**Background**

Laboratories and equipment builders join ultra-high vacuum pipework with bolted CF63 knife-edge flanges. Each time a joint is opened, its gasket is thrown away and a new one fitted. We need that single-use gasket. Our trade is vacuum fittings.

**Goals**

- Seal a system at 10⁻¹⁰ mbar, with a helium leak below 10⁻⁹ mbar l/s.
- Stay tight through repeated bakes of several days at 220 °C. Short bakes at 400 °C must also be possible; a leak test and retightening afterwards are acceptable.
- At full bolt torque, leave some flange travel for that retightening.
- Drop into place by gloved hand, and line up the two flanges within 0.5 mm.
- Keep the inner edge within 1 mm of the pipe wall all round, so that it neither chokes the pipe nor leaves a wide groove.
- Leave the knife edges fit for reuse.

**Constraints**

- Both flanges are austenitic stainless steel of about 150 HV. Each has a round recess 82.5 mm across and 1.2 mm deep. The knife tip runs on a 77.2 mm circle, 0.65 mm below the flange face, with its flank sloping outward. The pipe bore is 63.5 mm.
- Eight M8 bolts are tightened to 20 N m.
- The inside sees vacuum, dry inert gas and hydrogen, but no halogens, ammonia or acids. The outside sees room air, also during a bake.
- Volume is 20,000 a year. This is a cheap consumable, so cost matters a great deal.
- Our largest press is rated at 45 tonnes. We can look over every piece by eye, but cannot spend machine-tool time on each one.

---

## What the joint does to the gasket

The bolts set the load. With a usual friction factor of 0.2, each M8 pulls 20 / (0.2 × 0.008) = 12,500 N, so eight give 100 kN. The knife circle is π × 77.2 = 243 mm long, which puts about 410 N on each millimetre of edge. Air pressure over the same circle adds only 4,680 mm² × 0.1 N/mm² = 470 N, and it presses the flanges together. The gasket is therefore designed for the bite of the knives, not for the vacuum.

Heat is the second load. The seal must hold its contact pressure for days at 220 °C, and its material must neither give off gas nor let gas through.

## A flat metal ring, not a rubber one

A fluorocarbon rubber ring would be cheap and reusable. However, helium and air permeate it, it gives off gas, and 220 °C for days is beyond its comfortable range. A soft metal wire would seal with less force, but it has to be formed and held on the knife circle, and it cannot centre the second flange.

A plain flat ring does both jobs. The knives cut their own seats in it, and its outer wall fits the recesses. Both faces are alike, so it cannot go in upside down. It needs no tab: the recess wall closes the outside, and an inner tab would stand in the pipe.

## Soft enough to bite, hard enough to stay tight

Aluminium is soft and light, but it grows about 23 µm per metre and kelvin against 17 for the flanges. Over a 200 K bake that makes 6 × 10⁻⁶ × 200 × 77 = 0.09 mm of difference on the knife circle, working at the seal each time. Copper grows at about 17, like the steel.

I choose oxygen-free copper. Ordinary copper carries oxide, which hot hydrogen can turn to steam inside the metal. The temper is quarter hard, 60 to 90 HV. Annealed copper would take the bite easily but dents in handling and gives less spring to the joint. Harder tempers come closer to the 150 HV of the knife edges, which must survive.

Silver-bearing copper keeps its hardness to a higher temperature. It also costs more, and the brief accepts retightening after a short 400 °C bake, so I start with plain copper. The long 220 °C bakes carry no such allowance and have yet to prove the choice. I leave it unplated: the ring is used once, and plating adds a step and a layer that could flake.

## Thickness sets the travel left in the flanges

With the flange faces touching, the knife tips are 2 × 0.65 = 1.3 mm apart. I expect full torque to give a bite of 0.3 to 0.4 mm a side, which has to be tested.

A 2.0 mm ring allows (2.0 − 1.3) / 2 = 0.35 mm a side before the faces meet. In the middle of the expected range there would be nothing left to retighten. A 3 mm ring would leave the flanges 1 mm apart at the same bite, easy to pull up crooked, and would use more copper.

I settle on 2.2 mm. The greatest bite becomes 0.45 mm a side, and the gap at full torque is 0.3 to 0.1 mm. The price is that the fitter has no hard stop to feel for: the joint is tightened to torque with an even gap, not until the faces touch.

## The outer wall centres both flanges

The outside is 82.4 mm, which leaves 0.1 mm of play in the recess. When it rests on the first knife, the ring stands 2.2 − 0.65 = 1.55 mm above the flange face. The second recess therefore slides over it before the second knife touches.

The small play has another use. The sloping knife flanks push copper outward, and the recess wall soon stops it. The rim is then shut in and cannot creep away from the knife.

The tolerance is ±0.05 mm, giving 0.05 to 0.15 mm of play. A looser ±0.2 mm would allow a ring of 82.6 mm, which does not go in.

## The bore follows the pipe

A narrow ring would still seal. With a 70 mm bore, though, it would leave a groove more than 3 mm deep in the pipe wall. I make the bore 63.6 mm within 0.2 mm, practically level with the 63.5 mm pipe.

The ring is then 9.4 mm wide. The knife lands 2.6 mm in from the outer wall and 6.8 mm out from the bore. The 0.1 mm edge breaks take little of that, so the bite falls on plain flat metal.

## Blanked in one stroke from finished strip

Turning would give a fine outside diameter, but it needs machine time on every ring and thicker stock to clean up both faces. At 20,000 a year a blanking die pays.

A compound die cuts bore and outside in the same stroke, which keeps them concentric within 0.2 mm. The cut is π × (82.4 + 63.6) = 459 mm long. At 2.2 mm thick and about 250 N/mm² in shear it takes 250 kN, a little over half of what the 45 tonne press gives.

The process asks for plain circles and a ring wide against its thickness; 9.4 mm to 2.2 mm is ample. The centre slug, over 60 mm across, is large enough to become a smaller gasket.

The strip brings the rest of the quality with it:

- Its rolled faces are the sealing faces, Ra 0.8 µm or finer.
- Its thickness holds ±0.05 mm.
- No later step heats the ring, so it keeps the strip's temper.

Ordinary blanking does not hold ±0.05 mm on the outside. The die therefore gets only about 0.07 mm of clearance a side, is kept sharp, and the rings are gauged. The edge rolled over by the die should reach about 1 mm in from the wall, short of the knife at 2.6 mm.

Tumbling in fine plastic media, with the rings kept apart, breaks all four edges by 0.1 mm. The rings are then degreased, lightly etched, rinsed and dried. Each face is looked over, because a scratch across the knife line is a leak, and each ring is bagged singly.

## Fitting it

The ring is the whole product; flanges and bolts belong to the customer.

1. Wipe both knife edges and lay the ring in the first recess, holding it by its outer wall.
2. Bring up the second flange and fit the bolts finger-tight.
3. Tighten crosswise in several passes, keeping the gap even.
4. Test with helium, bake, and test again.

## Check against the brief

- **10⁻¹⁰ mbar and leak below 10⁻⁹ mbar l/s:** to be tested on bolted joints.
- **Repeated bakes at 220 °C:** to be tested. Copper and flanges expand alike, but the creep of the copper over days isn't worked out. My rating of 250 °C for long bakes therefore waits on tests at that heat; if the joint loosens, the strip must change to silver-bearing copper.
- **Short bakes at 400 °C:** to be tested. Plain copper softens and creeps at that heat, so this relies on the permitted leak test and retightening.
- **Travel for retightening:** to be tested, since it hangs on the real bite. The thinnest strip, 2.15 mm, with a 0.4 mm bite still leaves 0.05 mm.
- **Fit by hand:** met, with at least 0.05 mm of play.
- **Flanges in line within 0.5 mm:** met. The torn part of the blanked wall falls back by about 0.07 mm a side, so play there reaches 0.29 mm. Even with that at both flanges, they are at most 0.29 mm out of line.
- **Inner edge within 1 mm of the pipe wall:** met. The largest bore stands back 0.15 mm, and off-centre cutting and play add about 0.25 mm, so about 0.4 mm on the smooth wall and under 0.6 mm at the torn and broken edges.
- **Knife edges reusable:** to be tested. The copper is at most 90 HV against 150 HV.
- **45 tonne press, no machine-tool time per piece:** met, at about 250 kN and one stroke.
- **Low cost:** not costed. One stroke and a usable slug point the right way; the closely fitted die and the gauging work against it.

The other trade-offs are plain. The grooves are permanent, so a used ring cannot go back in. A dented or scratched ring is scrap. Bare copper darkens on the air side during a bake, and at 400 °C it grows a scale that can flake when the joint is opened. That point is still open: if the baked test joints shed scale onto the knives or into the pipe, the ring needs silver plating.

design.py (build123d, millimetres) builds the pieces and their assembly, and ends with product, the parts list, where each made piece names the folder of its shop programs. Its other words: bodies: what moves as one, the first standing still; order: each copy with the way it comes from, and how far; part_of: the larger machine; yearly: how many are made in a year; spec: the ratings, loads, sizes and flows of such a product; tolerances: datums, sizes and fits that matter, by piece.

FILE: design.py
"""CF63 oxygen-free copper gasket for knife-edge ultra-high vacuum flanges."""

from build123d import *


OUTSIDE_D = 82.4  # centres in the 82.5 recess of a CF63 flange, ISO 3669
BORE_D = 63.6  # clear bore of a CF63 line
THICKNESS = 2.2  # a CF63 knife edge bites into each face on a circle of 77.2
EDGE_BREAK = 0.1  # on all four edges
MATERIAL = "copper OFHC"  # unplated
TEMPER = "quarter hard (H01)"
HARDNESS_HV = [60, 90]  # soft enough for the knife edges, hard enough to stay tight
THICKNESS_TOL = 0.05  # plus or minus, as rolled
FACE_RA = 0.8  # micrometres, on both sealing faces
FACE_R = (OUTSIDE_D + BORE_D) / 4  # middle of the sealing faces
BAKE_C = 250  # for long and repeated bakes
RANGE_C = [-196, 450]  # limits of a CF joint, above BAKE_C for short spells only


def make_gasket():
    """A solid flat ring, alike on both sides."""
    with BuildPart() as gasket:
        with BuildSketch():
            Circle(OUTSIDE_D / 2)
            Circle(BORE_D / 2, mode=Mode.SUBTRACT)
        extrude(amount=THICKNESS)
        chamfer(gasket.edges().filter_by(GeomType.CIRCLE), EDGE_BREAK)
    return gasket.part


if __name__ == "__main__":
    gasket = make_gasket()
    assembly = Compound(children=[
        Location((0, 0, 0)) * gasket,  # Gasket-1
    ])

product = {
    "name": "CF63 copper gasket",
    "yearly": 20000,
    "part_of": "ultra-high vacuum flange joint",
    "pieces": {"Gasket": {"folder": "gasket", "material": MATERIAL, "temper": TEMPER,
                          "hardness_hv": HARDNESS_HV, "finish": "copper"}},
    "bodies": {"gasket": ["Gasket-1"]},
    "order": [{"put": ["Gasket-1"]}],
    "tolerances": {"Gasket": {
        "general": "ISO 2768-mK",
        "datums": [[FACE_R, 0, 0], [OUTSIDE_D / 2, 0, THICKNESS / 2]],
        "features": [
            {"at": [OUTSIDE_D / 2, 0, THICKNESS / 2], "size": [-0.05, 0.05]},
            {"at": [BORE_D / 2, 0, THICKNESS / 2], "size": [-0.2, 0.2], "position": 0.2},
            {"at": [FACE_R, 0, 0], "place": THICKNESS_TOL, "ra": FACE_RA},
            {"at": [FACE_R, 0, THICKNESS], "place": THICKNESS_TOL, "ra": FACE_RA},
        ],
    }},
    "spec": {
        "size": [OUTSIDE_D, OUTSIDE_D, THICKNESS],
        "grams": 42,
        "mates": [
            ["Gasket-1", "CF63 gasket", [0, 0, 0], [0, 0, -1]],
            ["Gasket-1", "CF63 gasket", [0, 0, THICKNESS], [0, 0, 1]],
        ],
        "vacuum": ["Gasket-1"],
        "wetted": ["Gasket-1"],
        "mbar": 1e-13,
        "bake_c": BAKE_C,
        "short_term_c": RANGE_C[1],
        "range_c": RANGE_C,
        "celsius": RANGE_C,
    },
}
